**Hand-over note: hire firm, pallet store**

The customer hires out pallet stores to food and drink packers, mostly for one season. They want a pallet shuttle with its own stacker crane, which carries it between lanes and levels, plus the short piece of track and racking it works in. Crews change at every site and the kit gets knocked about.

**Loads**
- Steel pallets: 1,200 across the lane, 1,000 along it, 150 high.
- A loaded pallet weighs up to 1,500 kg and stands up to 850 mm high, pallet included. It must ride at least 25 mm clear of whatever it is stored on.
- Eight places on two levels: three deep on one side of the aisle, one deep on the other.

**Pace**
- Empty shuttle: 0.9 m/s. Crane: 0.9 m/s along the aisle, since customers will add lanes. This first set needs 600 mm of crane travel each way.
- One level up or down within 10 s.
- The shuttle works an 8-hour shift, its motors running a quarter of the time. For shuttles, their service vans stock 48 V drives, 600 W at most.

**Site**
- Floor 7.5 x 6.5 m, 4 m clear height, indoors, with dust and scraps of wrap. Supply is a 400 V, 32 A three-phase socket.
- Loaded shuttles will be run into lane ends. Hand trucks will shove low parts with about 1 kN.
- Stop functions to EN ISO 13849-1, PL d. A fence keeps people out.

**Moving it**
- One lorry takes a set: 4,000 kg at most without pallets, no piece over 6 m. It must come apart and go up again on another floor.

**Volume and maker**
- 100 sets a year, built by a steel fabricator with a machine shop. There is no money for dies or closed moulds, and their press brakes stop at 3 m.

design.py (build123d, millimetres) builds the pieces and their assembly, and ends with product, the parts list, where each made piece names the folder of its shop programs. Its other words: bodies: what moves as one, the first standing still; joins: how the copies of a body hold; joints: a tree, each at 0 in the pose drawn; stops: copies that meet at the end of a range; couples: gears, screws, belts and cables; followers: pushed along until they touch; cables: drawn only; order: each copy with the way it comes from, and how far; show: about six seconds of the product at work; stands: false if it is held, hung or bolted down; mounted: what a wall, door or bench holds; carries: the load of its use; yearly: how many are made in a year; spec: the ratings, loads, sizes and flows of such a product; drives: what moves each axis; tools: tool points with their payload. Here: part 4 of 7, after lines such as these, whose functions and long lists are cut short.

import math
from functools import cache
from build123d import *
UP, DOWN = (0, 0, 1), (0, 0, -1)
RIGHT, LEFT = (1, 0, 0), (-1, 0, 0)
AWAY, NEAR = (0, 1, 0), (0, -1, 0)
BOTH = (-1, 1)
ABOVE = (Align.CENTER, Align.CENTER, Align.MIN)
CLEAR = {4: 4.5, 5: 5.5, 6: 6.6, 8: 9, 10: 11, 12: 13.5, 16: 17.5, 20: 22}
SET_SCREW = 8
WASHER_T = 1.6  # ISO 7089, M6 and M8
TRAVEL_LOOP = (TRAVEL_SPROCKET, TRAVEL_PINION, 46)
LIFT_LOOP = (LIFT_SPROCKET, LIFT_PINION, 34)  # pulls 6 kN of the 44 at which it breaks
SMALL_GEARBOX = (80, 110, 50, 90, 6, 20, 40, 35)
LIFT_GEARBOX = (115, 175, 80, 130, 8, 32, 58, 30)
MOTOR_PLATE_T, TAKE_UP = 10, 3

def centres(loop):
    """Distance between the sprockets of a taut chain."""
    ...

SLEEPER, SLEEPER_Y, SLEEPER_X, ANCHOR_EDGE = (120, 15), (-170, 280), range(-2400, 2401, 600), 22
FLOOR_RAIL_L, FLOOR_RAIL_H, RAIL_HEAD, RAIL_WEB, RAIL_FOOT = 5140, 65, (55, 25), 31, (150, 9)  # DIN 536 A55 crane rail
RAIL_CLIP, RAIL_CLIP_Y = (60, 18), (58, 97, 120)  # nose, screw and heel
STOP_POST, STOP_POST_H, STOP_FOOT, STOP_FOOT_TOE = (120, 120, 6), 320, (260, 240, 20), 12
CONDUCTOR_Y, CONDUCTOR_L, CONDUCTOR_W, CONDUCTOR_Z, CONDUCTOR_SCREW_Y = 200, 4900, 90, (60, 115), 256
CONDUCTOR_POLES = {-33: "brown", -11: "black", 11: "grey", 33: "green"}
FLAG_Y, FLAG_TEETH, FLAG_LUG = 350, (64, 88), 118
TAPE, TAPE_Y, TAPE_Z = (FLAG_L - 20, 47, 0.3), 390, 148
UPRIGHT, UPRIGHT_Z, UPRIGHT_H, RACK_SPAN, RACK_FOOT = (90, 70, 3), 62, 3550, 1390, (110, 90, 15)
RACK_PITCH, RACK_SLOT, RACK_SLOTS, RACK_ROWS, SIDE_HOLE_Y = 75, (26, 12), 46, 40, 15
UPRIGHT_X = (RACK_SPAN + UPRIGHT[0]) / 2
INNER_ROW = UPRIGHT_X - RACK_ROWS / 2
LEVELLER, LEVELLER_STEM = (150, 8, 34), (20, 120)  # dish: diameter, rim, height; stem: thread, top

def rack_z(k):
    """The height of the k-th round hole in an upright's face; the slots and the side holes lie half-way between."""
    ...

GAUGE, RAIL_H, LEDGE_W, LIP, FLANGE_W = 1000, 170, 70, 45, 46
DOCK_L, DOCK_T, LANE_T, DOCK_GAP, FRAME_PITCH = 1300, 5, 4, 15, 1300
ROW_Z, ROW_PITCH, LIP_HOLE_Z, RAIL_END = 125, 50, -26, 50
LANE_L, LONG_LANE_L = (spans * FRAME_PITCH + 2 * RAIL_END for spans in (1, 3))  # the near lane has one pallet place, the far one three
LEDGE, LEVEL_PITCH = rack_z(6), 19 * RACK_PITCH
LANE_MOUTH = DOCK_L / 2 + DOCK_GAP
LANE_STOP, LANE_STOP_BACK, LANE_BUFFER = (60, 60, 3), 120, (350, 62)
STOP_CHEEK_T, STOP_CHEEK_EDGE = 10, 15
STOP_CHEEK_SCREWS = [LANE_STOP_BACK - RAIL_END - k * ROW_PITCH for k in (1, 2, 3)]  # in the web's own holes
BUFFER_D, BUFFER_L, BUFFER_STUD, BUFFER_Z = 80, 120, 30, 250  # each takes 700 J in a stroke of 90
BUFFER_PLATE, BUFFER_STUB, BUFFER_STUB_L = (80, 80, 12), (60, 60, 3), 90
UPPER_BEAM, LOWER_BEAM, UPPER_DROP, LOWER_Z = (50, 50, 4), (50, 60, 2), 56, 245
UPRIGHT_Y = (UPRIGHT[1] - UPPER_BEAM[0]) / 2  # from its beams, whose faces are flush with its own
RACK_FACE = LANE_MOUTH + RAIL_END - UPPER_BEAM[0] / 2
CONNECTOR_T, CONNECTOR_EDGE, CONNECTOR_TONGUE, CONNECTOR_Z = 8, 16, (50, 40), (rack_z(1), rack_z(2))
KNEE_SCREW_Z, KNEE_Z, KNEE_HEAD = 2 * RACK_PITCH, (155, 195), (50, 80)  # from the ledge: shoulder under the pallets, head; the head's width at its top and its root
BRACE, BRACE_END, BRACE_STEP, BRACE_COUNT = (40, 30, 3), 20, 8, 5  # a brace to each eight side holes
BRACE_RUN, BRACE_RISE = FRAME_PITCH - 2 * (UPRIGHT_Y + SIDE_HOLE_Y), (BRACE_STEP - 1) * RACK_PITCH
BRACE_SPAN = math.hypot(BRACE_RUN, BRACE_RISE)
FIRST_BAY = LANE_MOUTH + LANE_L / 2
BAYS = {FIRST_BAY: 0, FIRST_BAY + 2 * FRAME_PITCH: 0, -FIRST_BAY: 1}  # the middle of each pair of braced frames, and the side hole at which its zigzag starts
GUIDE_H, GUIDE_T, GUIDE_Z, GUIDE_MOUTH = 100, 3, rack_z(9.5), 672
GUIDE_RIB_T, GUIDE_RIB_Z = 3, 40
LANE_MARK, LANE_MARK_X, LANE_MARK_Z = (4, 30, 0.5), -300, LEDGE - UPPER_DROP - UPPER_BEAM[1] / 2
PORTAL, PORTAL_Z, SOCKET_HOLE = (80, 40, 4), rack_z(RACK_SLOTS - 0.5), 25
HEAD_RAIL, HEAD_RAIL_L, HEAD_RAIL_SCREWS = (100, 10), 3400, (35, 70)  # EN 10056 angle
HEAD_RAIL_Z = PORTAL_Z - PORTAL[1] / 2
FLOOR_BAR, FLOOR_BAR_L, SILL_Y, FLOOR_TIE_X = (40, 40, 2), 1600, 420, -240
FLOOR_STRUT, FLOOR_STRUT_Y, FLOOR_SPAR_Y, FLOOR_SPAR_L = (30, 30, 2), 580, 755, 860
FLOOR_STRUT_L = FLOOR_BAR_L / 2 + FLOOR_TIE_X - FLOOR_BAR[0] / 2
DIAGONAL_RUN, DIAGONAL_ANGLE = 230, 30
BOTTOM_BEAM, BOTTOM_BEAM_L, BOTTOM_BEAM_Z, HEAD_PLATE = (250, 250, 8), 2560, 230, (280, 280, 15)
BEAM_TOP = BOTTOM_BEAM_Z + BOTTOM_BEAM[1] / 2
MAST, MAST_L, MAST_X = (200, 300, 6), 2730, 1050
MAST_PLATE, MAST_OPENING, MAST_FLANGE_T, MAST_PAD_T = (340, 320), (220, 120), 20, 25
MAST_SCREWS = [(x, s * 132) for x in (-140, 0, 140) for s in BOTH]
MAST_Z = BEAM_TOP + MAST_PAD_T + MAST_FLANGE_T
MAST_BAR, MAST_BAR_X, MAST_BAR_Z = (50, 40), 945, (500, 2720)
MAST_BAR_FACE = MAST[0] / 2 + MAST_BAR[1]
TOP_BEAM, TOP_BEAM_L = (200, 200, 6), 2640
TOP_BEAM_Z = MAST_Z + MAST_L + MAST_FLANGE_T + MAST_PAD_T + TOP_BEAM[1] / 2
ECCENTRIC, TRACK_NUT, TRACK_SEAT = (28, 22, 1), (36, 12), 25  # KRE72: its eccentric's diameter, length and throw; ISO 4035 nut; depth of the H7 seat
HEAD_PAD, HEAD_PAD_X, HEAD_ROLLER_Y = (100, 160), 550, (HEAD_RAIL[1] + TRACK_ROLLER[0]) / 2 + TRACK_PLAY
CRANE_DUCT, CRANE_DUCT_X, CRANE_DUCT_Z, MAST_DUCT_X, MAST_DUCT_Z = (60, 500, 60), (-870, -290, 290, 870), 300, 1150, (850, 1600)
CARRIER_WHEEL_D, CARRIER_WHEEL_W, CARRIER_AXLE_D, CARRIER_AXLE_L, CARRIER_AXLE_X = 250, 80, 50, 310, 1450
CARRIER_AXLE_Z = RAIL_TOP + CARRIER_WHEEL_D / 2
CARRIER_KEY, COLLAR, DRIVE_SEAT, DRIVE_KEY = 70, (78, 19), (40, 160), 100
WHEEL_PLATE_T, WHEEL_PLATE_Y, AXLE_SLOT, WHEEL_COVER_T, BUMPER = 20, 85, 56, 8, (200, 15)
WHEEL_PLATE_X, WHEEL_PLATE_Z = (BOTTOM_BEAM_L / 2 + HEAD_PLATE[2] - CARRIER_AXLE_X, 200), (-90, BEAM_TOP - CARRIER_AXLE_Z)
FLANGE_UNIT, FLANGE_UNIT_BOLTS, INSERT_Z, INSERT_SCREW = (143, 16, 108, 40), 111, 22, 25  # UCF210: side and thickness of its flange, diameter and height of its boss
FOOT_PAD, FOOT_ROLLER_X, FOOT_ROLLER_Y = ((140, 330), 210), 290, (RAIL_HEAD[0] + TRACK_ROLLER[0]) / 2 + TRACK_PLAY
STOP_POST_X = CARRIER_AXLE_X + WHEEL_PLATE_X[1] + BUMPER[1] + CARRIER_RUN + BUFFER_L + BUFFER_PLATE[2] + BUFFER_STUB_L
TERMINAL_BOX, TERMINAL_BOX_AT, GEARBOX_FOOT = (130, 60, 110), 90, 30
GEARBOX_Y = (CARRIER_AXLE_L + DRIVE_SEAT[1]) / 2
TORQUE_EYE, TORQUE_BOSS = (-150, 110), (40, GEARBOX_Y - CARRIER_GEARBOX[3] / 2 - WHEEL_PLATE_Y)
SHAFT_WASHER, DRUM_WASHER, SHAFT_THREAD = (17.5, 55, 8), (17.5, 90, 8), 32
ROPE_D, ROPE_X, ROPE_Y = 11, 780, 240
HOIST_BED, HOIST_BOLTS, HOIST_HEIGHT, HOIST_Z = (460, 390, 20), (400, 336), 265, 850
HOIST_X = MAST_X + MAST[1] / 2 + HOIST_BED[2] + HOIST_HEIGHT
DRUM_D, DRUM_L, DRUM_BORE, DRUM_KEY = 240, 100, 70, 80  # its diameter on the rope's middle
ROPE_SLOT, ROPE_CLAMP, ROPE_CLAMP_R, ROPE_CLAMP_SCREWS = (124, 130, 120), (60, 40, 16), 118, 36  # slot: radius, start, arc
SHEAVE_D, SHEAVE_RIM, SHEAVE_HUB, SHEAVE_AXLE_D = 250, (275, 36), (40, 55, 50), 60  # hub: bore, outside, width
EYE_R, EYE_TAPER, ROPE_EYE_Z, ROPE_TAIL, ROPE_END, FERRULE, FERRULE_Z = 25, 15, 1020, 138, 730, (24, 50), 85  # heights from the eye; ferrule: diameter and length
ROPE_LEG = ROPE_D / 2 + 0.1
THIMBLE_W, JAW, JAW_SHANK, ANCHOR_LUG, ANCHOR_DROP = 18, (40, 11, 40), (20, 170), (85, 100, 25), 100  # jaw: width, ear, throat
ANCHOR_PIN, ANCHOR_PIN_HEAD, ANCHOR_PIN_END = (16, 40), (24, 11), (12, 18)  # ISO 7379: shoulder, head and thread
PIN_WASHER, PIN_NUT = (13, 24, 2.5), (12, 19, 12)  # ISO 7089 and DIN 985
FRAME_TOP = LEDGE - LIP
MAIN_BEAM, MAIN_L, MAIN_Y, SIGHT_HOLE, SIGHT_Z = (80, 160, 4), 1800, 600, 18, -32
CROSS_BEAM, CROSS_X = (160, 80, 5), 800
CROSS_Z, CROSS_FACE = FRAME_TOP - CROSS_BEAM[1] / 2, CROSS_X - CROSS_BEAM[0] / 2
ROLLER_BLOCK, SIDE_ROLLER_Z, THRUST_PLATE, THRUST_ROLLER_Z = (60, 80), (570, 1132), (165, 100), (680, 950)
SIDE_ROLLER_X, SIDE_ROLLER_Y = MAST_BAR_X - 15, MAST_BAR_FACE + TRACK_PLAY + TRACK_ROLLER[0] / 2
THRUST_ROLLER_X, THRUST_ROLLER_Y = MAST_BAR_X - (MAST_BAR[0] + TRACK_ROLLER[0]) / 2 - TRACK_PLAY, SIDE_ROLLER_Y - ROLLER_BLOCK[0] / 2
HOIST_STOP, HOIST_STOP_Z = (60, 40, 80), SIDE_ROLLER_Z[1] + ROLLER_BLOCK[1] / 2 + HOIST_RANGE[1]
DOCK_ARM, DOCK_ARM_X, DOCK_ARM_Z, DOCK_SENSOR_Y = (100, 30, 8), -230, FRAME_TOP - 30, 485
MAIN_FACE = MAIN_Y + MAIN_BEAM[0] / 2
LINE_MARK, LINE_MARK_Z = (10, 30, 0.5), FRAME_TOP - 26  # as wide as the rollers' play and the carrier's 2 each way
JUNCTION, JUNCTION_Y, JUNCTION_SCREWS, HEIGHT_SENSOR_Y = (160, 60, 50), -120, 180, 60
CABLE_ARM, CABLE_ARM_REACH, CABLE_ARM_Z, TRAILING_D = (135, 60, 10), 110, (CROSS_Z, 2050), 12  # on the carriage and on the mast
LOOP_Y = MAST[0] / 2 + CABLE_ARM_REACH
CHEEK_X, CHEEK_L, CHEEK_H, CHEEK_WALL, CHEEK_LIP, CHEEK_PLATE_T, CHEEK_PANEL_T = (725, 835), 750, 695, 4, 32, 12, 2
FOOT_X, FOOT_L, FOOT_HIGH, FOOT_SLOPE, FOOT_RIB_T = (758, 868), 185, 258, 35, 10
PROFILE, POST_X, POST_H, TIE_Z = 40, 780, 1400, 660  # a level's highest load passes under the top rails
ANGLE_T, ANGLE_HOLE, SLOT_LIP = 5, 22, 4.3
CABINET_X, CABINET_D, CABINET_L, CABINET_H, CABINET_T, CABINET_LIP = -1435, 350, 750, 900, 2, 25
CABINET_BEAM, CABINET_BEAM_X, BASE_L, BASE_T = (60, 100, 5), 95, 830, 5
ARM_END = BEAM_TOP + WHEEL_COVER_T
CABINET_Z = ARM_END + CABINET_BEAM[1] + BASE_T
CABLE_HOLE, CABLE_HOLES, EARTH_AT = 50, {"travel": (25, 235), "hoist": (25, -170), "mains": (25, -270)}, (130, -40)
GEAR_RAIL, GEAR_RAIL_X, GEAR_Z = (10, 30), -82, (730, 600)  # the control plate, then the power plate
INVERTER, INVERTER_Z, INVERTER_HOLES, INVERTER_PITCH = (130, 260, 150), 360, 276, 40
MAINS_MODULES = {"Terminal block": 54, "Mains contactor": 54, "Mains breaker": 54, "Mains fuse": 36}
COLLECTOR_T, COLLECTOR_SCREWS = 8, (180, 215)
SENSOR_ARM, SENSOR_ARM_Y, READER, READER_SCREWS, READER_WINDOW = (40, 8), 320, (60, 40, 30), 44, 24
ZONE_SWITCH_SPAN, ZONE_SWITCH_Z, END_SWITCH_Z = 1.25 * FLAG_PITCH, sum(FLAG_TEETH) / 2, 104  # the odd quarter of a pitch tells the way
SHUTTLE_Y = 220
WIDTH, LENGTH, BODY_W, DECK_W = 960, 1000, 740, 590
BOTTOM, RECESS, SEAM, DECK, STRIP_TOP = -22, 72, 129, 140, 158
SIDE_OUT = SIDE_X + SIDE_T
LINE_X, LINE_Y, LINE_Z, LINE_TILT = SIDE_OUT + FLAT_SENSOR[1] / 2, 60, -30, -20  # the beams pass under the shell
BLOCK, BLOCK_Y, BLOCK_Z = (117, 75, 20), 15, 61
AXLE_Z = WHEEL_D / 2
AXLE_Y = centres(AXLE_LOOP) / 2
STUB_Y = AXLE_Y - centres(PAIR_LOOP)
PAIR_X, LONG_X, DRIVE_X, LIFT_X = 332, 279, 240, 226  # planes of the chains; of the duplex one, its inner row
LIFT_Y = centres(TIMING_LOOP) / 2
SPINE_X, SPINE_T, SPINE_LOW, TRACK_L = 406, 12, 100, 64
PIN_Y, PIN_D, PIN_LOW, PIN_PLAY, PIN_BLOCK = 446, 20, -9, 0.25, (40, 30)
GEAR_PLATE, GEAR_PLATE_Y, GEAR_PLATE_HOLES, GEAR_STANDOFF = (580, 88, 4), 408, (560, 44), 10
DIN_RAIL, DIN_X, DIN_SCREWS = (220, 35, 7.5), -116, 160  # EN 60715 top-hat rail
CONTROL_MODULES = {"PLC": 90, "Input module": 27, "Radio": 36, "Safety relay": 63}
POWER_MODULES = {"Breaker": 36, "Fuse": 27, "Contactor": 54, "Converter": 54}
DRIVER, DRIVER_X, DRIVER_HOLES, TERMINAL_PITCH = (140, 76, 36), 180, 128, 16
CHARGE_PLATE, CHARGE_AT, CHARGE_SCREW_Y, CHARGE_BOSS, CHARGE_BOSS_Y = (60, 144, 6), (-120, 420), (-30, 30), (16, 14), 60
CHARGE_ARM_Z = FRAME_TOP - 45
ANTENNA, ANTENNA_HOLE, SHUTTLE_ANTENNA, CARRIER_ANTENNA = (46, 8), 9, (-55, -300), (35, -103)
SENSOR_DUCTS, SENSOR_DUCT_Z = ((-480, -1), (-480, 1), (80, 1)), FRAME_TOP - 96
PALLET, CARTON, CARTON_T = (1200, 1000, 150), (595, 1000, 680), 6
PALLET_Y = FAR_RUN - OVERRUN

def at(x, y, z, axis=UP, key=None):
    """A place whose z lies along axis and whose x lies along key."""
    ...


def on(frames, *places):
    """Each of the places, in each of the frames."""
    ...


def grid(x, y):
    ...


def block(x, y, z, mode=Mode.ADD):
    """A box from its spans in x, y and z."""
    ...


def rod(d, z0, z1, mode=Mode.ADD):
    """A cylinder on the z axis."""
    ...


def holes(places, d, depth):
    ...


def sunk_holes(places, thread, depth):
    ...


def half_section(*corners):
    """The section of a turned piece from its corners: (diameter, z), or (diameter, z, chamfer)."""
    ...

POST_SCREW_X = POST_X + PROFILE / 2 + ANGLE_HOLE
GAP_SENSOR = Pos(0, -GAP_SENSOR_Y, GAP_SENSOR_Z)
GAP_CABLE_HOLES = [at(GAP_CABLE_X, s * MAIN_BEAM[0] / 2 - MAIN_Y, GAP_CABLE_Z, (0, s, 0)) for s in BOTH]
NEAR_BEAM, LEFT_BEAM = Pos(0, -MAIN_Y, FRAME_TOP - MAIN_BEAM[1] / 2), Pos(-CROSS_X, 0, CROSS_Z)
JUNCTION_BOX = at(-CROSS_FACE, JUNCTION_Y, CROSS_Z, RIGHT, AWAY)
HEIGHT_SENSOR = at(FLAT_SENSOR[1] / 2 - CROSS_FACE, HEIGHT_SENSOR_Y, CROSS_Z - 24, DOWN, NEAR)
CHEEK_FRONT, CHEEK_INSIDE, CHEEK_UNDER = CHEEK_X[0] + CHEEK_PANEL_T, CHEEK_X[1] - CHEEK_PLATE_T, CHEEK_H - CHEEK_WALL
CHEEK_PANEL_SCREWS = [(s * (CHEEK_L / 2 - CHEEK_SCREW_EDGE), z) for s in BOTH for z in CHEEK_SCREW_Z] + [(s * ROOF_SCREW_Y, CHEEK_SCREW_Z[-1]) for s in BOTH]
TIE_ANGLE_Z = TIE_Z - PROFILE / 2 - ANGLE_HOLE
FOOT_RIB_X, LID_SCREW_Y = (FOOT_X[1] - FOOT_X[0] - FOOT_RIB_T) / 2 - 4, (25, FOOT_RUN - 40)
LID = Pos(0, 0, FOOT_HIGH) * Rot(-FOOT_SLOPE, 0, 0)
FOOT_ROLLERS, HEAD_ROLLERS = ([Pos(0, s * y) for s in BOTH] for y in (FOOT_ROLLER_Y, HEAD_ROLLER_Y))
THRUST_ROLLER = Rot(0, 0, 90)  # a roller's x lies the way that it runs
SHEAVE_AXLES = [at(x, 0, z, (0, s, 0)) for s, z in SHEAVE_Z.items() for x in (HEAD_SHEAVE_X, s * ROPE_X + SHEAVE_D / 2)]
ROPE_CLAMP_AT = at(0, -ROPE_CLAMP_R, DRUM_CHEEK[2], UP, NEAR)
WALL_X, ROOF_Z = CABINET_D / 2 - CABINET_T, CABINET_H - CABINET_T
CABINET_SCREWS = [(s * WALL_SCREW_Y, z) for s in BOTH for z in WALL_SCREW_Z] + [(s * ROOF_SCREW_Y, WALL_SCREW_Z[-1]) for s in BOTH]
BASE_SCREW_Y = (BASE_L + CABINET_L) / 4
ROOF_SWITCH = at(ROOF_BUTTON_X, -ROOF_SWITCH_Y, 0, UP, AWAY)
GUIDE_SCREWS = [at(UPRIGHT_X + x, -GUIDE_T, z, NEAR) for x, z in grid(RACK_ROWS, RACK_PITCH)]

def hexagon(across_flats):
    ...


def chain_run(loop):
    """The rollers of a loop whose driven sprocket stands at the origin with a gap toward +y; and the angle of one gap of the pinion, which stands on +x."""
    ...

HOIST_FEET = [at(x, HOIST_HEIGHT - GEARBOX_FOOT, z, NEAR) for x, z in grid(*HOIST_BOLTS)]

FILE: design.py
@cache
def make_sheave_ring():
    bore, race, width = SHEAVE_HUB
    with BuildPart() as ring:
        revolve(half_section((bore, -width / 2, 1), (race, -width / 2), (race, -15), (race + 8, -15), (race + 8, 15), (race, 15), (race, width / 2), (bore, width / 2, 1)), Axis.Z)
    return ring.part


@cache
def make_hoist_rope():
    """The length that never reaches a sheave: it comes down, round the thimble, and up again as the tail. From its top to the drum the rope is among the cables"""
    taper = math.radians(EYE_TAPER)
    x, z = EYE_R * math.cos(taper), EYE_R * math.sin(taper)
    neck = z + (x - ROPE_LEG) / math.tan(taper)
    with BuildPart() as rope:
        with BuildLine(Plane.XZ):
            FilletPolyline((ROPE_LEG, ROPE_END), (ROPE_LEG, neck), (x, z), radius=5 * ROPE_D)
            ThreePointArc((x, z), (0, -EYE_R), (-x, z))
            FilletPolyline((-x, z), (-ROPE_LEG, neck), (-ROPE_LEG, ROPE_TAIL), radius=5 * ROPE_D)
        with BuildSketch(Plane.XY.offset(ROPE_END)):
            with Locations((ROPE_LEG, 0)):
                Circle(ROPE_D / 2)
        sweep()
    return rope.part


@cache
def make_thimble():
    with BuildPart() as thimble:
        Cylinder(EYE_R, THIMBLE_W)
        Torus(EYE_R + 0.3, ROPE_D / 2 + 0.3, mode=Mode.SUBTRACT)
        Hole(16.5 / 2)
    return thimble.part


@cache
def make_rope_ferrule():
    """EN 13411-3: pressed round the live rope and its tail."""
    d, length = FERRULE
    with BuildPart() as ferrule:
        rod(d, 0, length)
        with BuildSketch():
            SlotCenterToCenter(2 * ROPE_LEG, ROPE_D)
        extrude(amount=length, mode=Mode.SUBTRACT)
    return ferrule.part


@cache
def make_anchor_jaw():
    """Its pin lies along y, through the origin."""
    (width, ear, throat), (thread, length) = JAW, JAW_SHANK
    half = THIMBLE_W / 2 + ear
    with BuildPart() as jaw:
        with BuildSketch(Plane.XZ):
            Circle(width / 2)
            Rectangle(width, throat + 18, align=(Align.CENTER, Align.MAX))
        extrude(amount=half, both=True)
        block((-width, width), (-THIMBLE_W / 2, THIMBLE_W / 2), (-throat, width), Mode.SUBTRACT)
        revolve(half_section((0, -length), (thread, -length, 1), (thread, -throat), (0, -throat)), Axis.Z)
        holes([at(0, 0, 0, AWAY)], 16.5, half)
    return jaw.part


@cache
def make_anchor_pin():
    """Thimble and ears bear on its plain shoulder, which is as long as the jaw is wide; its nut tightens on the shoulder's end."""
    (d, length), (head, height), (thread, end) = ANCHOR_PIN, ANCHOR_PIN_HEAD, ANCHOR_PIN_END
    with BuildPart() as pin:
        revolve(half_section((0, -length - end), (thread, -length - end, 0.6), (thread, -length), (d, -length, 0.3), (d, 0), (head, 0), (head, height, 1), (0, height)), Axis.Z)
        extrude(Pos(0, 0, height) * hexagon(d / 2), -height / 2, mode=Mode.SUBTRACT)
    return pin.part


@cache
def make_rope_clamp():
    """The rope runs along y, in a groove that is shallower than it."""
    with BuildPart() as clamp:
        Box(*ROPE_CLAMP, align=ABOVE)
        fillet(clamp.edges().filter_by(Axis.Z), 8)
        Box(ROPE_D, ROPE_CLAMP[1], ROPE_D - 0.5, align=ABOVE, mode=Mode.SUBTRACT)
        holes([(s * ROPE_CLAMP_SCREWS / 2, 0) for s in BOTH], CLEAR[10], ROPE_CLAMP[2])
    return clamp.part


@cache
def make_floor_rail():
    (head, cheek), (foot, toe), top = RAIL_HEAD, RAIL_FOOT, FLOOR_RAIL_H
    half = [(foot / 2, 0), (foot / 2, toe), (foot / 2 - 20, toe), (RAIL_WEB / 2, 2 * toe), (RAIL_WEB / 2, top - cheek - 4), (head / 2, top - cheek), (head / 2, top)]
    with BuildPart() as rail:
        with BuildSketch(Plane.YZ) as section:
            Polygon(*half, *[(-y, z) for y, z in reversed(half)], align=None)
            fillet(section.vertices().group_by(Axis.Y)[-1], 5)
        extrude(amount=FLOOR_RAIL_L / 2, both=True)
    return rail.part


@cache
def make_rail_clip():
    """Its nose presses the rail's foot down; its places count from the rail's middle."""
    (width, height), (nose, screw, heel) = RAIL_CLIP, RAIL_CLIP_Y
    with BuildPart() as clip:
        block((-width / 2, width / 2), (nose, heel), (0, height))
        chamfer(clip.edges().filter_by(Axis.X).group_by(Axis.Z)[-1], 5)
        Box(width, *RAIL_FOOT, align=ABOVE, mode=Mode.SUBTRACT)
        holes([(0, screw)], CLEAR[12], height)
    return clip.part


@cache
def make_levelling_foot():
    (dish, rim, height), (thread, top) = LEVELLER, LEVELLER_STEM
    with BuildPart() as foot:
        revolve(half_section((0, 0), (dish, 0), (dish, rim), (2 * thread + 6, height), (thread, height), (thread, top, 1), (0, top)), Axis.Z)
    return foot.part


@cache
def make_buffer(d, length, stud):
    with BuildPart() as buffer:
        revolve(half_section((0, -stud), (12, -stud, 0.6), (12, 0), (d, 0), (d - 6, length, 4), (0, length)), Axis.Z)
    return buffer.part


@cache
def make_trailing_gland():
    with BuildPart() as gland:
        revolve(half_section((0, -9), (20, -9), (20, 7), (25, 7), (25, 22), (19, 28), (0, 28)), Axis.Z)
        extrude(hexagon(24), 5)
        Hole(TRAILING_D / 2)
    return gland.part


@cache
def make_beam_cap(size):
    w, h, wall = size
    with BuildPart() as cap:
        with BuildSketch():
            RectangleRounded(h, w, 2 * wall)
        extrude(amount=4)
        with BuildSketch():
            RectangleRounded(h - 2 * wall, w - 2 * wall, wall)
            RectangleRounded(h - 3 * wall, w - 3 * wall, wall / 2, mode=Mode.SUBTRACT)
        extrude(amount=-18)
    return cap.part


@cache
def make_corner_angle():
    """Its legs lie along +x and +z."""
    with BuildPart() as angle:
        with BuildSketch(Plane.XZ):
            Polygon((0, 0), (PROFILE - 2, 0), (PROFILE - 2, ANGLE_T), (ANGLE_T, PROFILE - 2), (0, PROFILE - 2), align=None)
        extrude(amount=18, both=True)
        block((ANGLE_T, PROFILE), (-14, 14), (ANGLE_T, PROFILE), Mode.SUBTRACT)
        holes([at(ANGLE_HOLE, 0, 0), at(0, 0, ANGLE_HOLE, RIGHT)], CLEAR[8], ANGLE_T)
    return angle.part


@cache
def make_slot_nut():
    """Its shoulders lie at z = 0; the slot runs along x."""
    with BuildPart() as nut:
        block((-11, 11), (-7, 7), (-4.5, 0))
        block((-11, 11), (-3.9, 3.9), (0, 2.5))
        Hole(4)
    return nut.part


@cache
def make_grommet():
    with BuildPart() as grommet:
        revolve(half_section((40, -BASE_T - 2), (CABLE_HOLE + 6, -BASE_T - 2), (CABLE_HOLE + 6, -BASE_T), (CABLE_HOLE, -BASE_T), (CABLE_HOLE, 0), (CABLE_HOLE + 6, 0), (CABLE_HOLE + 6, 2), (40, 2)), Axis.Z)
    return grommet.part


@cache
def make_beam_grommet():
    """Pushed in from outside the closed beam; its tapered barb catches behind the wall."""
    hole, bore, wall = SIGHT_HOLE, 13, MAIN_BEAM[2]
    with BuildPart() as grommet:
        revolve(half_section((bore, -wall - 3), (hole - 1, -wall - 3), (hole + 1, -wall), (hole, -wall), (hole, 0), (hole + 4, 0), (hole + 4, 2), (bore, 2)), Axis.Z)
    return grommet.part


@cache
def make_conductor_rail():
    """Three phases and earth, with a hanger at every second sleeper."""
    length, screw = (-CONDUCTOR_L / 2, CONDUCTOR_L / 2), CONDUCTOR_SCREW_Y - CONDUCTOR_Y
    with BuildPart() as rail:
        block(length, (-CONDUCTOR_W / 2, CONDUCTOR_W / 2), CONDUCTOR_Z)
        for y in CONDUCTOR_POLES:
            block(length, (y - 5.5, y + 5.5), (CONDUCTOR_Z[1] - 25, CONDUCTOR_Z[1]), Mode.SUBTRACT)
        for x in SLEEPER_X[::2]:
            block((x - 20, x + 20), (-10, 10), (SLEEPER[1], CONDUCTOR_Z[0]))
            block((x - 20, x + 20), (-22, screw + 10), (SLEEPER[1], SLEEPER[1] + 3))
        holes([(x, screw, SLEEPER[1]) for x in SLEEPER_X[::2]], CLEAR[5], 3)
    return rail.part


@cache
def make_line_feed():
    """Caps the conductor rail's end; the store's 400 V supply plugs into its socket."""
    middle, half = sum(CONDUCTOR_Z) / 2, CONDUCTOR_W / 2
    with BuildPart() as feed:
        block((-15, 58), (-half - 5, half + 5), (CONDUCTOR_Z[0] - 5, CONDUCTOR_Z[1] + 5))
        fillet(feed.edges().filter_by(Axis.X), 4)
        block((-15, 0), (-half, half), CONDUCTOR_Z, Mode.SUBTRACT)
        block((40, 58), (10 - half, half - 10), (middle - 12, middle + 12), Mode.SUBTRACT)
    return feed.part


@cache
def make_collector():
    """Four sprung brushes; its heights count from the floor."""
    with BuildPart() as collector:
        block((0, 40), (-CONDUCTOR_W / 2, CONDUCTOR_W / 2), (CONDUCTOR_Z[1] + 45, COLLECTOR_SCREWS[1] + 12))
        for y in CONDUCTOR_POLES:
            block((12, 28), (y - 5, y + 5), (CONDUCTOR_Z[1] + 5, CONDUCTOR_Z[1] + 45))
            block((-15, 55), (y - 3, y + 3), (CONDUCTOR_Z[1] - 24.95, CONDUCTOR_Z[1] + 5))
        holes([at(0, 0, z, LEFT) for z in COLLECTOR_SCREWS], 6, 14)
    return collector.part


@cache
def make_charge_plate():
    """Two contact strips under the belly, with a ramp at each end; its leads leave by the boss."""
    w, length, t = CHARGE_PLATE
    with BuildPart() as plate:
        with BuildSketch(Plane.YZ):
            Polygon((-length / 2, 0), (-length / 2, -1), (20 - length / 2, -t), (length / 2 - 20, -t), (length / 2, -1), (length / 2, 0), align=None)
        extrude(amount=w / 2, both=True)
        with Locations((0, CHARGE_BOSS_Y)):
            rod(CHARGE_BOSS[0], 0, CHARGE_BOSS[1])
        sunk_holes([at(0, y, -t, DOWN) for y in CHARGE_SCREW_Y], 6, t)
    return plate.part


@cache
def make_charge_collector():
    middle, top = sum(COLLECTOR_SCREWS) / 2, LEDGE + BOTTOM - CHARGE_PLATE[2] - CHARGE_ARM_Z - 0.05
    with BuildPart() as collector:
        block((middle - 32, middle + 32), (-25, top - 12), (0, CHARGE_PLATE[0]))
        for s in BOTH:
            block((middle - 15, middle + 15), (top - 12, top), (CHARGE_PLATE[0] / 2 + s * 12, CHARGE_PLATE[0] / 2 + s * 26))
        holes([(x, 0) for x in COLLECTOR_SCREWS], 6, 14)
    return collector.part


@cache
def make_antenna():
    with BuildPart() as puck:
        revolve(half_section((0, 0), (ANTENNA[0], 0), (ANTENNA[0], -ANTENNA[1], 4), (0, -ANTENNA[1])), Axis.Z)
    return puck.part


@cache
def make_pallet():
    """A deck and a base frame of square tube, with eight posts to a row between them."""
    (w, d, h), tube = PALLET, 36
    pitch = (w - tube) / 7
    with BuildPart() as pallet:
        Box(*PALLET, align=ABOVE)
        with Locations((0, 0, h / 2)):
            with GridLocations(pitch, 0, 7, 1):
                Box(pitch - tube, d, h - 2 * tube, mode=Mode.SUBTRACT)
            with GridLocations(0, (d - tube) / 2, 1, 2):
                Box(w, (d - 3 * tube) / 2, h - 2 * tube, mode=Mode.SUBTRACT)
            with GridLocations(pitch, (d - tube) / 2, 7, 2):
                Box(pitch - tube, (d - 3 * tube) / 2, h, mode=Mode.SUBTRACT)
        with GridLocations(0, d / 2, 1, 2):
            Box(w, tube, tube, align=ABOVE)
    return pallet.part


@cache
def make_carton():
    """Double-wall board; its top flaps meet in the middle."""
    width, depth, height = CARTON
    with BuildPart() as carton:
        Box(*CARTON, align=ABOVE)
        fillet(carton.edges().filter_by(Axis.Z), CARTON_T)
        with Locations((0, 0, CARTON_T)):
            Box(width - 2 * CARTON_T, depth - 2 * CARTON_T, height - 2 * CARTON_T, align=ABOVE, mode=Mode.SUBTRACT)
            Box(2, depth - 2 * CARTON_T, height, align=ABOVE, mode=Mode.SUBTRACT)
    return carton.part


# ---------------------------------------------------------------- places

TURNS = [Rot(0, 0, 0), Rot(0, 0, 180)]
FLIP = Rot(180, 0, 0)
SHUTTLE = [Pos(0, SHUTTLE_Y, LEDGE)]
SIDES = on(SHUTTLE, *TURNS)  # right, left
ENDS = on(SIDES, Pos(0, -LENGTH / 2, 0))  # front, rear; +y points inward
CORNERS = on(ENDS, Pos(SIDE_OUT, BLOCK_Y, BLOCK_Z), Pos(-SIDE_OUT, BLOCK_Y, BLOCK_Z) * Rot(0, 180, 0))
WHEELS = on(SHUTTLE, *[at(0, y, AXLE_Z, way) for y in (-AXLE_Y, AXLE_Y, -STUB_Y, STUB_Y) for way in (LEFT, RIGHT)])  # z runs outward from the middle
CRANKS = on(SHUTTLE, *[at(0, y, AXLE_Z, way) for y in (-LIFT_Y, LIFT_Y) for way in (LEFT, RIGHT)])
AXLES, LIFT_SHAFTS = [WHEELS[1], WHEELS[3]], [CRANKS[1], CRANKS[3]]
PINS = on(ENDS, *[at(s * SPINE_X, LENGTH / 2 - PIN_Y, 0, UP, (s, 0, 0)) for s in (1, -1)])
DOCK_RAILS = on(TURNS, Pos(GAUGE / 2, 0, LEDGE))
LEVELS = [Pos(0, 0, k * LEVEL_PITCH) for k in range(2)]
RACK_FRAMES = on([Pos(0, y) for y in BAYS], *[turn * Pos(0, -FRAME_PITCH / 2) for turn in TURNS])  # the uprights' faces look toward -y
AISLE_FRAMES, SHELVES = [RACK_FRAMES[0], RACK_FRAMES[-1]], on(RACK_FRAMES, *LEVELS)
UPRIGHTS = on(RACK_FRAMES, *[Pos(s * UPRIGHT_X, UPRIGHT_Y) for s in BOTH])
LANE_ENDS = [turn * level * Pos(0, LANE_MOUTH + length - LANE_STOP_BACK, LEDGE) for turn, length in zip(TURNS, (LONG_LANE_L, LANE_L)) for level in LEVELS]
GUIDES = [Pos(0, RACK_FACE, GUIDE_Z) * Rot(0, angle, 0) for angle in (0, 180)]
PORTALS = [Pos(s * UPRIGHT_X, 0, PORTAL_Z) for s in BOTH]
FLOOR_FRAMES = on([Pos(0, 0, FLOOR_BAR[1] / 2)], TURNS[0], FLIP)
STOP_POSTS = on(TURNS, at(STOP_POST_X + STOP_POST[1] / 2, 0, STOP_FOOT[2], LEFT))  # z points at the carrier
BUFFER_STUBS = on(STOP_POSTS, Pos(BUFFER_Z - STOP_FOOT[2], 0, STOP_POST[1] / 2))
WHEEL_BOXES = on(TURNS[::-1], Pos(CARRIER_AXLE_X, 0, CARRIER_AXLE_Z))  # left, which is driven, and right; +x points outward
CARRIER_AXLES = [at(s * CARRIER_AXLE_X, 0, CARRIER_AXLE_Z, NEAR) for s in BOTH]
FLANGE_UNITS = on(WHEEL_BOXES, *[at(0, s * WHEEL_PLATE_Y, 0, (0, s, 0), (s, 0, 0)) for s in BOTH])
MAST_ENDS = on(TURNS, at(MAST_X, 0, MAST_Z, DOWN), at(MAST_X, 0, MAST_Z + MAST_L))  # right foot, right head, left foot, left head
HOIST, HOIST_SHAFT = (at(HOIST_X, 0, HOIST_Z, NEAR, key) for key in (UP, LEFT))
DRUMS = on([HOIST_SHAFT], *[Pos(0, 0, s * ROPE_Y) for s in BOTH])  # that of the right rope, then that of the left
ROPE_EYES = on(TURNS, Pos(ROPE_X - ROPE_LEG, ROPE_Y, ROPE_EYE_Z))
ANCHOR_PINS = on(ROPE_EYES, at(0, -THIMBLE_W / 2 - JAW[1], 0, NEAR))
CHEEKS = on(TURNS, Pos(0, 0, FRAME_TOP))  # right, left
FEET = on(CHEEKS, *[Pos(sum(FOOT_X) / 2, 0) * turn * Pos(0, CHEEK_L / 2) for turn in TURNS])
POSTS = [Pos(s * POST_X, t * MAIN_Y, FRAME_TOP) for s in (1, -1) for t in BOTH]
REFLECTOR_Z = FRAME_TOP + POST_H + PROFILE / 2 - ANGLE_HOLE
REFLECTOR_Y = MAIN_Y + PROFILE  # within its bracket's edge, clear of the lane rails' ends
CABINET = Pos(CABINET_X, 0, CABINET_Z) * TURNS[1]
ARM_X = CABINET_X - CABINET_BEAM_X
ARMS = [at(ARM_X - COLLECTOR_T / 2, CONDUCTOR_Y, 0, RIGHT),  # down to the conductor rail, and in under the docked shuttle
        at(CHARGE_AT[0] - CHARGE_PLATE[0] / 2 - COLLECTOR_T, MAIN_Y - MAIN_BEAM[0] / 2 - ARM_END, CHARGE_ARM_Z, RIGHT, AWAY)]
READER_ARM = at(ARM_X, SENSOR_ARM_Y, 0, AWAY, UP)
ZONE_REACH, DOCK_REACH = FLAG_Y - 4 - SENSOR_ARM_Y, 20  # from an arm's back to its sensor's face
# Chain drives: the driven sprocket at the origin, the pinion on +x, the gearmotor toward +z
TRAVEL_DRIVE = SHUTTLE[0] * at(-DRIVE_X, -AXLE_Y, AXLE_Z, RIGHT, AWAY)
LIFT_DRIVE = SHUTTLE[0] * at(LIFT_X, LIFT_Y, AXLE_Z, LEFT, NEAR)
# Gear plates: shuttle front, shuttle rear, the cabinet's control plate and its mains plate
GEAR_PLATES = on(SHUTTLE, *[Pos(0, s * GEAR_PLATE_Y, BOTTOM + GEAR_STANDOFF + GEAR_PLATE[2]) for s in BOTH])
GEAR_PLATES += [CABINET * at(GEAR_RAIL_X + GEAR_RAIL[0] / 2 + GEAR_PLATE[2], 0, z, RIGHT, AWAY) for z in GEAR_Z]
CONTROL_PLATES = GEAR_PLATES[::2]


def along(z):
    return Pos(0, 0, z)


def radial(r, z):
    """A set screw that bears at the radius r."""
    return at(r + SET_SCREW, 0, z, RIGHT)


def on_face(x, z):
    """Plates on the faces of a frame's two uprights; their x points outward, their y up."""
    return [at(s * x, -(UPPER_BEAM[0] + CONNECTOR_T) / 2, z, (0, -s, 0), (s, 0, 0)) for s in BOTH]


def from_inside(rows, heights):
    """Screws that pass through the faces of a frame's two uprights from behind."""
    return [at(s * x, UPRIGHT[2] - UPPER_BEAM[0] / 2, z, AWAY) for s in BOTH for x in rows for z in heights]


def braces(y, hole, rise):
    """On both sides of a bay; the brace's lower end lies at the given side hole."""
    return [at(s * (RACK_SPAN / 2 + UPRIGHT[2]), y, rack_z(hole + 0.5) + abs(rise) / 2, (s, 0, 0), (0, BRACE_RUN, rise)) for s in BOTH]


AT = {}  # the places of each piece's copies

# Each pinion is turned on by whole teeth until its set screw faces the open side
for name, drive, loop, gearbox, facing in (("Travel", TRAVEL_DRIVE, TRAVEL_LOOP, SMALL_GEARBOX, 95), ("Lift", LIFT_DRIVE, LIFT_LOOP, LIFT_GEARBOX, 95)):
    gap, tooth = chain_run(loop)[1], 360 / loop[1][1]
    motor, timed, overhang = drive * Pos(centres(loop), 0, 0), Rot(0, 0, gap + tooth * round((facing - gap) / tooth)), gearbox[7]
    AT[f"{name} chain"] = [drive]
    AT[f"{name} pinion"] = [motor * timed]
    AT[f"{name} gearmotor"] = [motor * along(overhang) * FLIP]
    AT[f"{name} output"] = [motor * timed * along(overhang) * FLIP]
    AT[f"{name} motor plate"] = [motor * along(overhang - MOTOR_PLATE_T)]

for modules, plates in ((CONTROL_MODULES, CONTROL_PLATES), (POWER_MODULES, [GEAR_PLATES[1]]), (MAINS_MODULES, [GEAR_PLATES[3]])):
    for k, name in enumerate(modules):
        AT[name] = on(plates, Pos(DIN_X - sum(modules.values()) / 2 + sum(list(modules.values())[:k]), 0, DIN_RAIL[2]))

ON_TRACK = {
    "Sleeper": [Pos(x, 0) for x in SLEEPER_X],
    "Floor rail": [along(SLEEPER[1])],
    "Rail clip": on([Pos(x, 0, SLEEPER[1]) for x in SLEEPER_X], *TURNS),
    "Rail screw": [Pos(x, s * RAIL_CLIP_Y[1], SLEEPER[1] + RAIL_CLIP[1]) for x in SLEEPER_X for s in BOTH],
    "Stop foot": on(TURNS, Pos(STOP_POST_X - STOP_FOOT_TOE + STOP_FOOT[0] / 2, 0)),
    "Stop post": STOP_POSTS,
    "Buffer stub": BUFFER_STUBS,
    "Buffer plate": on(BUFFER_STUBS, along(BUFFER_STUB_L)) + on(LANE_ENDS, *[at(s * LANE_BUFFER[0], -LANE_STOP[0] / 2, LANE_BUFFER[1], NEAR) for s in (1, -1)]),
    "Zone flag": [Pos(ARM_X, FLAG_Y)],
    "Tape carrier": [Pos(ARM_X, TAPE_Y)],
    "Code tape": [at(ARM_X, TAPE_Y, TAPE_Z, NEAR)],
    "Conductor rail": [Pos(0, CONDUCTOR_Y)],
    "Line feed": [Pos(CONDUCTOR_L / 2, CONDUCTOR_Y)],
    "Conductor screw": [Pos(x, CONDUCTOR_SCREW_Y, SLEEPER[1] + 3) for x in SLEEPER_X[::2]],
    "Floor bar": on(FLOOR_FRAMES, Pos(0, SILL_Y), at(FLOOR_TIE_X, SILL_Y + (FLOOR_BAR[0] + FLOOR_BAR_L) / 2, 0, UP, AWAY)),
    "Floor strut": on(FLOOR_FRAMES, Pos((FLOOR_STRUT_L - FLOOR_BAR_L) / 2, FLOOR_STRUT_Y)),
    "Floor spar": on(FLOOR_FRAMES, Pos(FLOOR_TIE_X + (FLOOR_BAR[0] + FLOOR_SPAR_L) / 2, FLOOR_SPAR_Y)),
    "Floor diagonal": on(FLOOR_FRAMES, Pos(FLOOR_TIE_X - FLOOR_BAR[0] / 2 - DIAGONAL_RUN, FLOOR_STRUT_Y + FLOOR_STRUT[0] / 2) * Rot(0, 0, DIAGONAL_ANGLE)),
    "Levelling foot": UPRIGHTS,
    "Rack foot": on(UPRIGHTS, along(UPRIGHT_Z)),
    "Levelling nut": on(UPRIGHTS, along(UPRIGHT_Z)),
    "Upright": on(UPRIGHTS, along(UPRIGHT_Z)),
    "Brace": [place for y, start in BAYS.items() for k in range(BRACE_COUNT) for place in braces(y, start + k * BRACE_STEP, (-1) ** k * BRACE_RISE)],
    "Level brace": braces(-FIRST_BAY, 0, 0),
    "Upper beam": on(SHELVES, along(LEDGE - UPPER_DROP - UPPER_BEAM[1] / 2)),
    "Lane bracket": on(SHELVES, *on(DOCK_RAILS, at(0, 0, 0, NEAR))),
    "Knee plate": on(SHELVES, *on_face(GAUGE / 2, LEDGE)),
    "Lower beam": on(AISLE_FRAMES, *[at(0, s * LOWER_BEAM[0] / 2, LOWER_Z, (0, s, 0)) for s in BOTH]),
    "Beam connector": on(AISLE_FRAMES, *on_face(INNER_ROW, LOWER_Z)),
    "Beam screw": on(SHELVES, *from_inside([INNER_ROW], [LEDGE + s * KNEE_SCREW_Z for s in BOTH])) + on(AISLE_FRAMES, *from_inside([INNER_ROW], CONNECTOR_Z)),
    "Long lane rail": on([Pos(0, LANE_MOUTH + LONG_LANE_L / 2)], *on(LEVELS, *DOCK_RAILS)),
    "Lane rail": on([Pos(0, -FIRST_BAY)], *on(LEVELS, *DOCK_RAILS)),
    "Lane stop": on(LANE_ENDS, along(LANE_BUFFER[1])),
    "Stop cheek": on(LANE_ENDS, *[at(s * (GAUGE - STOP_CHEEK_T) / 2, 0, 0, RIGHT, AWAY) for s in BOTH]),
    "Cheek screw": on(LANE_ENDS, *[at(s * (GAUGE / 2 + LANE_T), y, ROW_Z, (s, 0, 0)) for s in BOTH for y in STOP_CHEEK_SCREWS]),

    "Lane mark": on(AISLE_FRAMES, *on(LEVELS, at(-LANE_MARK_X, -UPPER_BEAM[0] / 2, LANE_MARK_Z, NEAR))),
    "Pallet guide": GUIDES,
    "Guide rib": on(GUIDES, *[along(s * GUIDE_RIB_Z) for s in BOTH]),
    "Guide screw": on(GUIDES, *GUIDE_SCREWS),
    "Portal tie": PORTALS,
    "Portal plate": on(PORTALS, *[at(0, s * RACK_FACE, 0, (0, -s, 0)) for s in BOTH]),
    "Portal screw": on(AISLE_FRAMES, *from_inside([INNER_ROW, INNER_ROW + RACK_ROWS], [PORTAL_Z + s * RACK_PITCH / 2 for s in BOTH])),
    "Head rail": [Pos(0, -HEAD_RAIL[1] / 2, HEAD_RAIL_Z) * Rot(0, 180, 0)],
    "Head rail screw": on(PORTALS, *[Pos(0, y, PORTAL[2] - PORTAL[1] / 2) for y in HEAD_RAIL_SCREWS]),
    "Head rail nut": on(PORTALS, *[at(0, y, -PORTAL[1] / 2 - HEAD_RAIL[1], DOWN) for y in HEAD_RAIL_SCREWS]),
}
ON_TRACK |= {
    "Buffer": on(ON_TRACK["Buffer plate"], along(BUFFER_PLATE[2])),
    "Brace screw": [place for name, span in (("Level brace", BRACE_RUN), ("Brace", BRACE_SPAN)) for place in on(ON_TRACK[name], *[Pos(s * span / 2, 0, BRACE[2]) for s in BOTH])],
    "Guide nut": on(ON_TRACK["Guide screw"], along(-GUIDE_T - UPRIGHT[2]) * FLIP),
}
ON_TRACK["Brace nut"] = on(ON_TRACK["Brace screw"], along(-BRACE[2] - UPRIGHT[2]) * FLIP)

ON_CARRIER = {
    "Bottom beam": [along(BOTTOM_BEAM_Z)],
    "Head plate": on(TURNS[::-1], at(BOTTOM_BEAM_L / 2, 0, BOTTOM_BEAM_Z, RIGHT)),
    "Wheel plate": on(WHEEL_BOXES, *[at(0, s * (WHEEL_PLATE_Y - WHEEL_PLATE_T / 2), 0, NEAR) for s in BOTH]),
    "Wheel cover": on(WHEEL_BOXES, Pos(sum(WHEEL_PLATE_X) / 2, 0, WHEEL_PLATE_Z[1])),
    "Bumper": on(WHEEL_BOXES, at(WHEEL_PLATE_X[1], 0, sum(WHEEL_PLATE_Z) / 2, RIGHT)),
    "Foot roller plate": on(WHEEL_BOXES, at(FOOT_ROLLER_X, 0, WHEEL_PLATE_Z[0] - TRACK_SEAT, DOWN)),
    "Flange bearing": FLANGE_UNITS,
    "Bearing screw": on(FLANGE_UNITS, *[Pos(x, y, FLANGE_UNIT[1]) for x, y in grid(FLANGE_UNIT_BOLTS, FLANGE_UNIT_BOLTS)]),
    "Carrier gearmotor": [CARRIER_AXLES[0] * along(GEARBOX_Y)],
    "Torque boss": [CARRIER_AXLES[0] * Pos(*TORQUE_EYE, WHEEL_PLATE_Y)],
    "Torque screw": [CARRIER_AXLES[0] * Pos(*TORQUE_EYE, WHEEL_PLATE_Y + TORQUE_BOSS[1] + GEARBOX_FOOT)],
    "Carriage buffer": on(TURNS, Pos(CROSS_X, 0, BEAM_TOP)),
    "Mast": on(TURNS, at(MAST_X, 0, MAST_Z + MAST_L / 2, RIGHT)),
    "Mast flange": MAST_ENDS,
    "Mast pad": on(MAST_ENDS, along(MAST_FLANGE_T)),
    "Mast screw": on(MAST_ENDS, *[Pos(x, y) * FLIP for x, y in MAST_SCREWS]),
    "Guide bar": on(TURNS, *[Pos(MAST_BAR_X, s * (MAST_BAR_FACE - MAST_BAR[1] / 2), MAST_BAR_Z[0]) for s in BOTH]),
    "Hoist stop": on(TURNS, *[Pos(MAST_BAR_X + (MAST_BAR[0] - HOIST_STOP[0]) / 2, s * (MAST_BAR_FACE + HOIST_STOP[1] / 2), HOIST_STOP_Z) for s in BOTH]),
    "Top beam": [along(TOP_BEAM_Z)],
    "Top beam cap": on(TURNS, at(TOP_BEAM_L / 2, 0, TOP_BEAM_Z, RIGHT)),
    "Head roller plate": on(TURNS, Pos(HEAD_PAD_X, 0, TOP_BEAM_Z + TOP_BEAM[1] / 2 + TRACK_SEAT)),
    "Sheave axle": SHEAVE_AXLES,
    "Rope keeper": [axle * Rot(0, 0, turn) for axle, turn in zip(SHEAVE_AXLES, (270, 180, 0, 90))],
    "Sheave ring": on(SHEAVE_AXLES, along(ROPE_Y)),
    "Hoist bed": [at(MAST_X + MAST[1] / 2, 0, HOIST_Z, RIGHT)],
    "Hoist gearmotor": [HOIST],
    "Hoist screw": on([HOIST], *HOIST_FEET),
    "Crane duct": [at(x, BOTTOM_BEAM[0] / 2, CRANE_DUCT_Z, AWAY, UP) for x in CRANE_DUCT_X] + [at(-MAST_DUCT_X, MAST[0] / 2, z, AWAY) for z in MAST_DUCT_Z],
    "Collector": [Pos(ARM_X + COLLECTOR_T / 2, CONDUCTOR_Y)],
    "Sensor arm": [READER_ARM],
    "Code reader": [READER_ARM * Pos(TAPE_Z, 0)],
    "Reader screw": on([READER_ARM], *[Pos(TAPE_Z + s * READER_SCREWS / 2, 0, SENSOR_ARM[1]) for s in BOTH]),
    "Zone switch": [READER_ARM * Pos(ZONE_SWITCH_Z, s * ZONE_SWITCH_SPAN / 2, ZONE_REACH) for s in BOTH],
    "End switch": [READER_ARM * Pos(END_SWITCH_Z, 0, ZONE_REACH)],
    "Cabinet beam": [CABINET * Pos(s * CABINET_BEAM_X, 0, -BASE_T - CABINET_BEAM[1] / 2) for s in BOTH],
    "Base plate": [CABINET],
    "Base screw": [CABINET * Pos(x, y) for x, y in grid(2 * CABINET_BEAM_X, 2 * BASE_SCREW_Y)],
    "Earth washer": [CABINET * Pos(*EARTH_AT)],
    "Earth screw": [CABINET * Pos(*EARTH_AT, WASHER_T)],
    "Grommet": [CABINET * Pos(x, y) for x, y in CABLE_HOLES.values()],
    "Cabinet end": [CABINET * turn * Pos(0, CABINET_L / 2) for turn in TURNS],
    "Cabinet roof": [CABINET * along(CABINET_H)],
    "Cabinet panel": [CABINET * turn * at(WALL_X, 0, 0, RIGHT, AWAY) for turn in TURNS],
    "Gear rail": [CABINET * Pos(GEAR_RAIL_X, s * GEAR_PLATE_HOLES[0] / 2) for s in BOTH],
    "Inverter": [CABINET * at(GEAR_RAIL_X + GEAR_RAIL[0] / 2, s * GEAR_PLATE_HOLES[0] / 2, INVERTER_Z, RIGHT, AWAY) for s in BOTH],  # hoist, travel
    "Mains switch": [CABINET * along(ROOF_Z) * ROOF_SWITCH],
    "Charger": [GEAR_PLATES[2] * Pos(DRIVER_X, 0)],
    "Power supply": [GEAR_PLATES[3] * Pos(DRIVER_X, 0)],
}
ON_CARRIER |= {
    "Cabinet screw": on(ON_CARRIER["Cabinet panel"], *[Pos(x, y, CABINET_T) for x, y in CABINET_SCREWS]),
    "Inverter screw": on(ON_CARRIER["Inverter"], *[Pos(0, s * INVERTER_HOLES / 2, 3) for s in BOTH]),
}

ON_DRUM = {
    "Hoist output": [HOIST_SHAFT],
    "Drum": DRUMS,
    "Drum cheek": on(DRUMS, along(DRUM_L / 2), FLIP * along(DRUM_L / 2)),
    "Rope clamp": on(DRUMS, along(DRUM_L / 2) * ROPE_CLAMP_AT),
    "Drum washer": on([HOIST_SHAFT * FLIP, HOIST_SHAFT], along(ROPE_Y + DRUM_L / 2)),
}
ON_DRUM |= {
    "Clamp screw": on(ON_DRUM["Rope clamp"], *[Pos(s * ROPE_CLAMP_SCREWS / 2, 0, ROPE_CLAMP[2]) for s in BOTH]),
    "Drum screw": on(ON_DRUM["Drum washer"], along(DRUM_WASHER[2])),
}

ON_CARRIAGE = {
    "Main beam": on(TURNS, NEAR_BEAM),
    "Cross beam": on(TURNS[::-1], LEFT_BEAM),
    "Beam cap": [at(s * MAIN_L / 2, t * MAIN_Y, FRAME_TOP - MAIN_BEAM[1] / 2, (s, 0, 0)) for s in (1, -1) for t in BOTH],
    "Nut bar": [Pos(s * POST_SCREW_X, t * MAIN_Y, FRAME_TOP - MAIN_BEAM[2]) for s in (1, -1) for t in BOTH],
    "Dock bracket": on(DOCK_RAILS, *[at(0, s * (DOCK_L / 2 - RAIL_END), 0, NEAR) for s in BOTH]),
    "Dock rail": DOCK_RAILS,
    "Cheek plate": on(CHEEKS, at(CHEEK_INSIDE, 0, 0, RIGHT, AWAY)),
    "Cheek end": on(CHEEKS, *on([along(CHEEK_UNDER / 2)], Pos(0, CHEEK_L / 2), FLIP * Pos(0, CHEEK_L / 2))),
    "Cheek roof": on(CHEEKS, along(CHEEK_H)),
    "Cheek panel": on(CHEEKS, at(CHEEK_FRONT, 0, 0, LEFT, NEAR)),
    "Foot rib": on(FEET, *[Pos(s * FOOT_RIB_X, 0) for s in BOTH]),
    "Foot lid": FEET,
    "Lid screw": on(FEET, *[LID * Pos(s * FOOT_RIB_X, y, CHEEK_PANEL_T) for s in BOTH for y in LID_SCREW_Y]),
    "Roller block": on(TURNS, *[at(SIDE_ROLLER_X, s * SIDE_ROLLER_Y, z, RIGHT) for s in BOTH for z in SIDE_ROLLER_Z]),
    "Thrust plate": on(TURNS, *[at(THRUST_ROLLER_X, s * THRUST_ROLLER_Y, z, (0, -s, 0)) for s in BOTH for z in THRUST_ROLLER_Z]),
    "Hoist rope": ROPE_EYES,
    "Thimble": on(ROPE_EYES, at(0, 0, 0, AWAY)),
    "Rope ferrule": on(ROPE_EYES, along(FERRULE_Z)),
    "Anchor jaw": ROPE_EYES,
    "Anchor pin": ANCHOR_PINS,
    "Pin washer": on(ANCHOR_PINS, along(-ANCHOR_PIN[1]) * FLIP),
    "Pin nut": on(ANCHOR_PINS, along(-ANCHOR_PIN[1] - PIN_WASHER[2]) * FLIP),
    "Anchor lug": on(ROPE_EYES, along(-ANCHOR_DROP)),
    "Anchor nut": on(ROPE_EYES, along(-ANCHOR_DROP), along(-ANCHOR_DROP - ANCHOR_LUG[2]) * FLIP),
    "Post": POSTS,
    "Tie": [at(s * POST_X, t * CHEEK_L / 2, FRAME_TOP + TIE_Z, (0, t, 0)) for s in (1, -1) for t in BOTH],
    "Top rail": [at(-POST_X - PROFILE / 2, t * MAIN_Y, FRAME_TOP + POST_H + PROFILE / 2, RIGHT, AWAY) for t in BOTH],
    "Profile screw": [at(s * POST_X, t * (MAIN_Y + PROFILE / 2), FRAME_TOP + TIE_Z, (0, t, 0)) for s in (1, -1) for t in BOTH] + on(POSTS, along(POST_H + PROFILE)),
    "Corner angle": [at(s * (POST_X + PROFILE / 2), t * MAIN_Y, FRAME_TOP, UP, (s, 0, 0)) for s in (1, -1) for t in BOTH]
                    + [at(s * POST_X, t * CHEEK_L / 2, FRAME_TOP + TIE_Z - PROFILE / 2, (0, t, 0), DOWN) for s in (1, -1) for t in BOTH]
                    + [at(s * POST_X, t * (MAIN_Y - PROFILE / 2), FRAME_TOP + TIE_Z - PROFILE / 2, (0, -t, 0), DOWN) for s in (1, -1) for t in BOTH]
                    + on(TURNS, at(0, -MAIN_Y - PROFILE / 2, REFLECTOR_Z, UP, NEAR)),
    "Angle nut": [at(s * POST_X, t * (CHEEK_L / 2 - CHEEK_WALL), FRAME_TOP + TIE_ANGLE_Z, (0, -t, 0)) for s in (1, -1) for t in BOTH],
    "Charge collector": [ARMS[1] * along(COLLECTOR_T)],
    "Lane sensor": on(TURNS, at(LANE_MARK_X, 16 - MAIN_Y, LANE_MARK_Z, NEAR)),
    "Dock arm": [at(DOCK_ARM_X, s * (MAIN_Y - MAIN_BEAM[0] / 2), DOCK_ARM_Z, UP, (0, -s, 0)) for s in BOTH],
    "Dock sensor": [Pos(DOCK_ARM_X, s * DOCK_SENSOR_Y, DOCK_ARM_Z + DOCK_REACH) for s in BOTH],
    "Gap sensor": on(TURNS, GAP_SENSOR),
    "Gap reflector": on(TURNS, at(0, -REFLECTOR_Y, REFLECTOR_Z, DOWN)),
    "Height sensor": [HEIGHT_SENSOR],
    "Junction box": [JUNCTION_BOX],
    "Junction screw": [JUNCTION_BOX * Pos(s * JUNCTION_SCREWS / 2, 0, 3) for s in BOTH],
    "Beam grommet": on(TURNS, *GAP_CABLE_HOLES),
    "Line mark": on(TURNS, *[at(s * LINE_X, -MAIN_FACE, LINE_MARK_Z, NEAR) for s in BOTH]),
    "Duct": [at(x, s * (MAIN_Y - MAIN_BEAM[0] / 2), SENSOR_DUCT_Z, (0, -s, 0), UP) for x, s in SENSOR_DUCTS],
}
ANGLES = ON_CARRIAGE["Corner angle"]  # at the posts' feet, at both ends of the ties, and on the top rails
ON_CARRIAGE |= {
    "Cheek panel screw": on(ON_CARRIAGE["Cheek panel"], *[Pos(x, y, CHEEK_PANEL_T) for x, y in CHEEK_PANEL_SCREWS]),
    "Angle screw": on(ANGLES, at(ANGLE_T, 0, ANGLE_HOLE, RIGHT)) + on(ANGLES[4:12], Pos(ANGLE_HOLE, 0, ANGLE_T)),
    "Foot screw": on(ANGLES[:4], Pos(ANGLE_HOLE, 0, ANGLE_T)),
    "Slot nut": on(ANGLES[:12], at(-SLOT_LIP, 0, ANGLE_HOLE, RIGHT)) + on(ANGLES[12:], at(-SLOT_LIP, 0, ANGLE_HOLE, RIGHT, AWAY)) + on(ANGLES[8:12], Pos(ANGLE_HOLE, 0, -SLOT_LIP)),
}

BRACKETS = ON_CARRIAGE["Dock bracket"] + ON_TRACK["Lane bracket"]
AT |= ON_TRACK | ON_CARRIER | ON_DRUM | ON_CARRIAGE | {
    "Pallet": [Pos(0, PALLET_Y, LEDGE + RAIL_H)],
    "Carton": [Pos(s * (PALLET[0] - CARTON[0]) / 2, PALLET_Y, LEDGE + RAIL_H + PALLET[2]) for s in BOTH],
    # what turns on the crane, and what several of its bodies share
    "Drive axle": CARRIER_AXLES[:1],
    "Carrier axle": CARRIER_AXLES[1:],
    "Carrier wheel": on(CARRIER_AXLES, along(-CARRIER_WHEEL_W / 2)),
    "Carrier key": CARRIER_AXLES,
    "Collar": on(CARRIER_AXLES, along(-CARRIER_WHEEL_W / 2), FLIP * along(-CARRIER_WHEEL_W / 2)),
    "Bearing insert": on(FLANGE_UNITS, along(INSERT_Z)),
    "Shaft washer": on(SHEAVE_AXLES, along(ROPE_Y + SHEAVE_HUB[2] / 2)) + [CARRIER_AXLES[0] * along(GEARBOX_Y + DRIVE_SEAT[1] / 2)],
    "Track stud": on(ON_CARRIER["Foot roller plate"], *FOOT_ROLLERS) + on(ON_CARRIER["Head roller plate"], *HEAD_ROLLERS)
                  + ON_CARRIAGE["Roller block"] + on(ON_CARRIAGE["Thrust plate"], THRUST_ROLLER),
    "Cable arm": [at(-MAST_X, MAST[0] / 2, CABLE_ARM_Z[1], UP, AWAY), Pos(-CROSS_FACE, LOOP_Y, CABLE_ARM_Z[0])],
    "Collector arm": ARMS,
    "Collector screw": on(ARMS, *[at(x, 0, 0, DOWN) for x in COLLECTOR_SCREWS]),
    "Web screw": on(BRACKETS, at(0, ROW_Z, 0, LEFT)),
    "Lip screw": on(BRACKETS, at(-LEDGE_W, LIP_HOLE_Z, 0, LEFT)),
    # shuttle frame and skin
    "Belly plate": on(SHUTTLE, along(BOTTOM)),
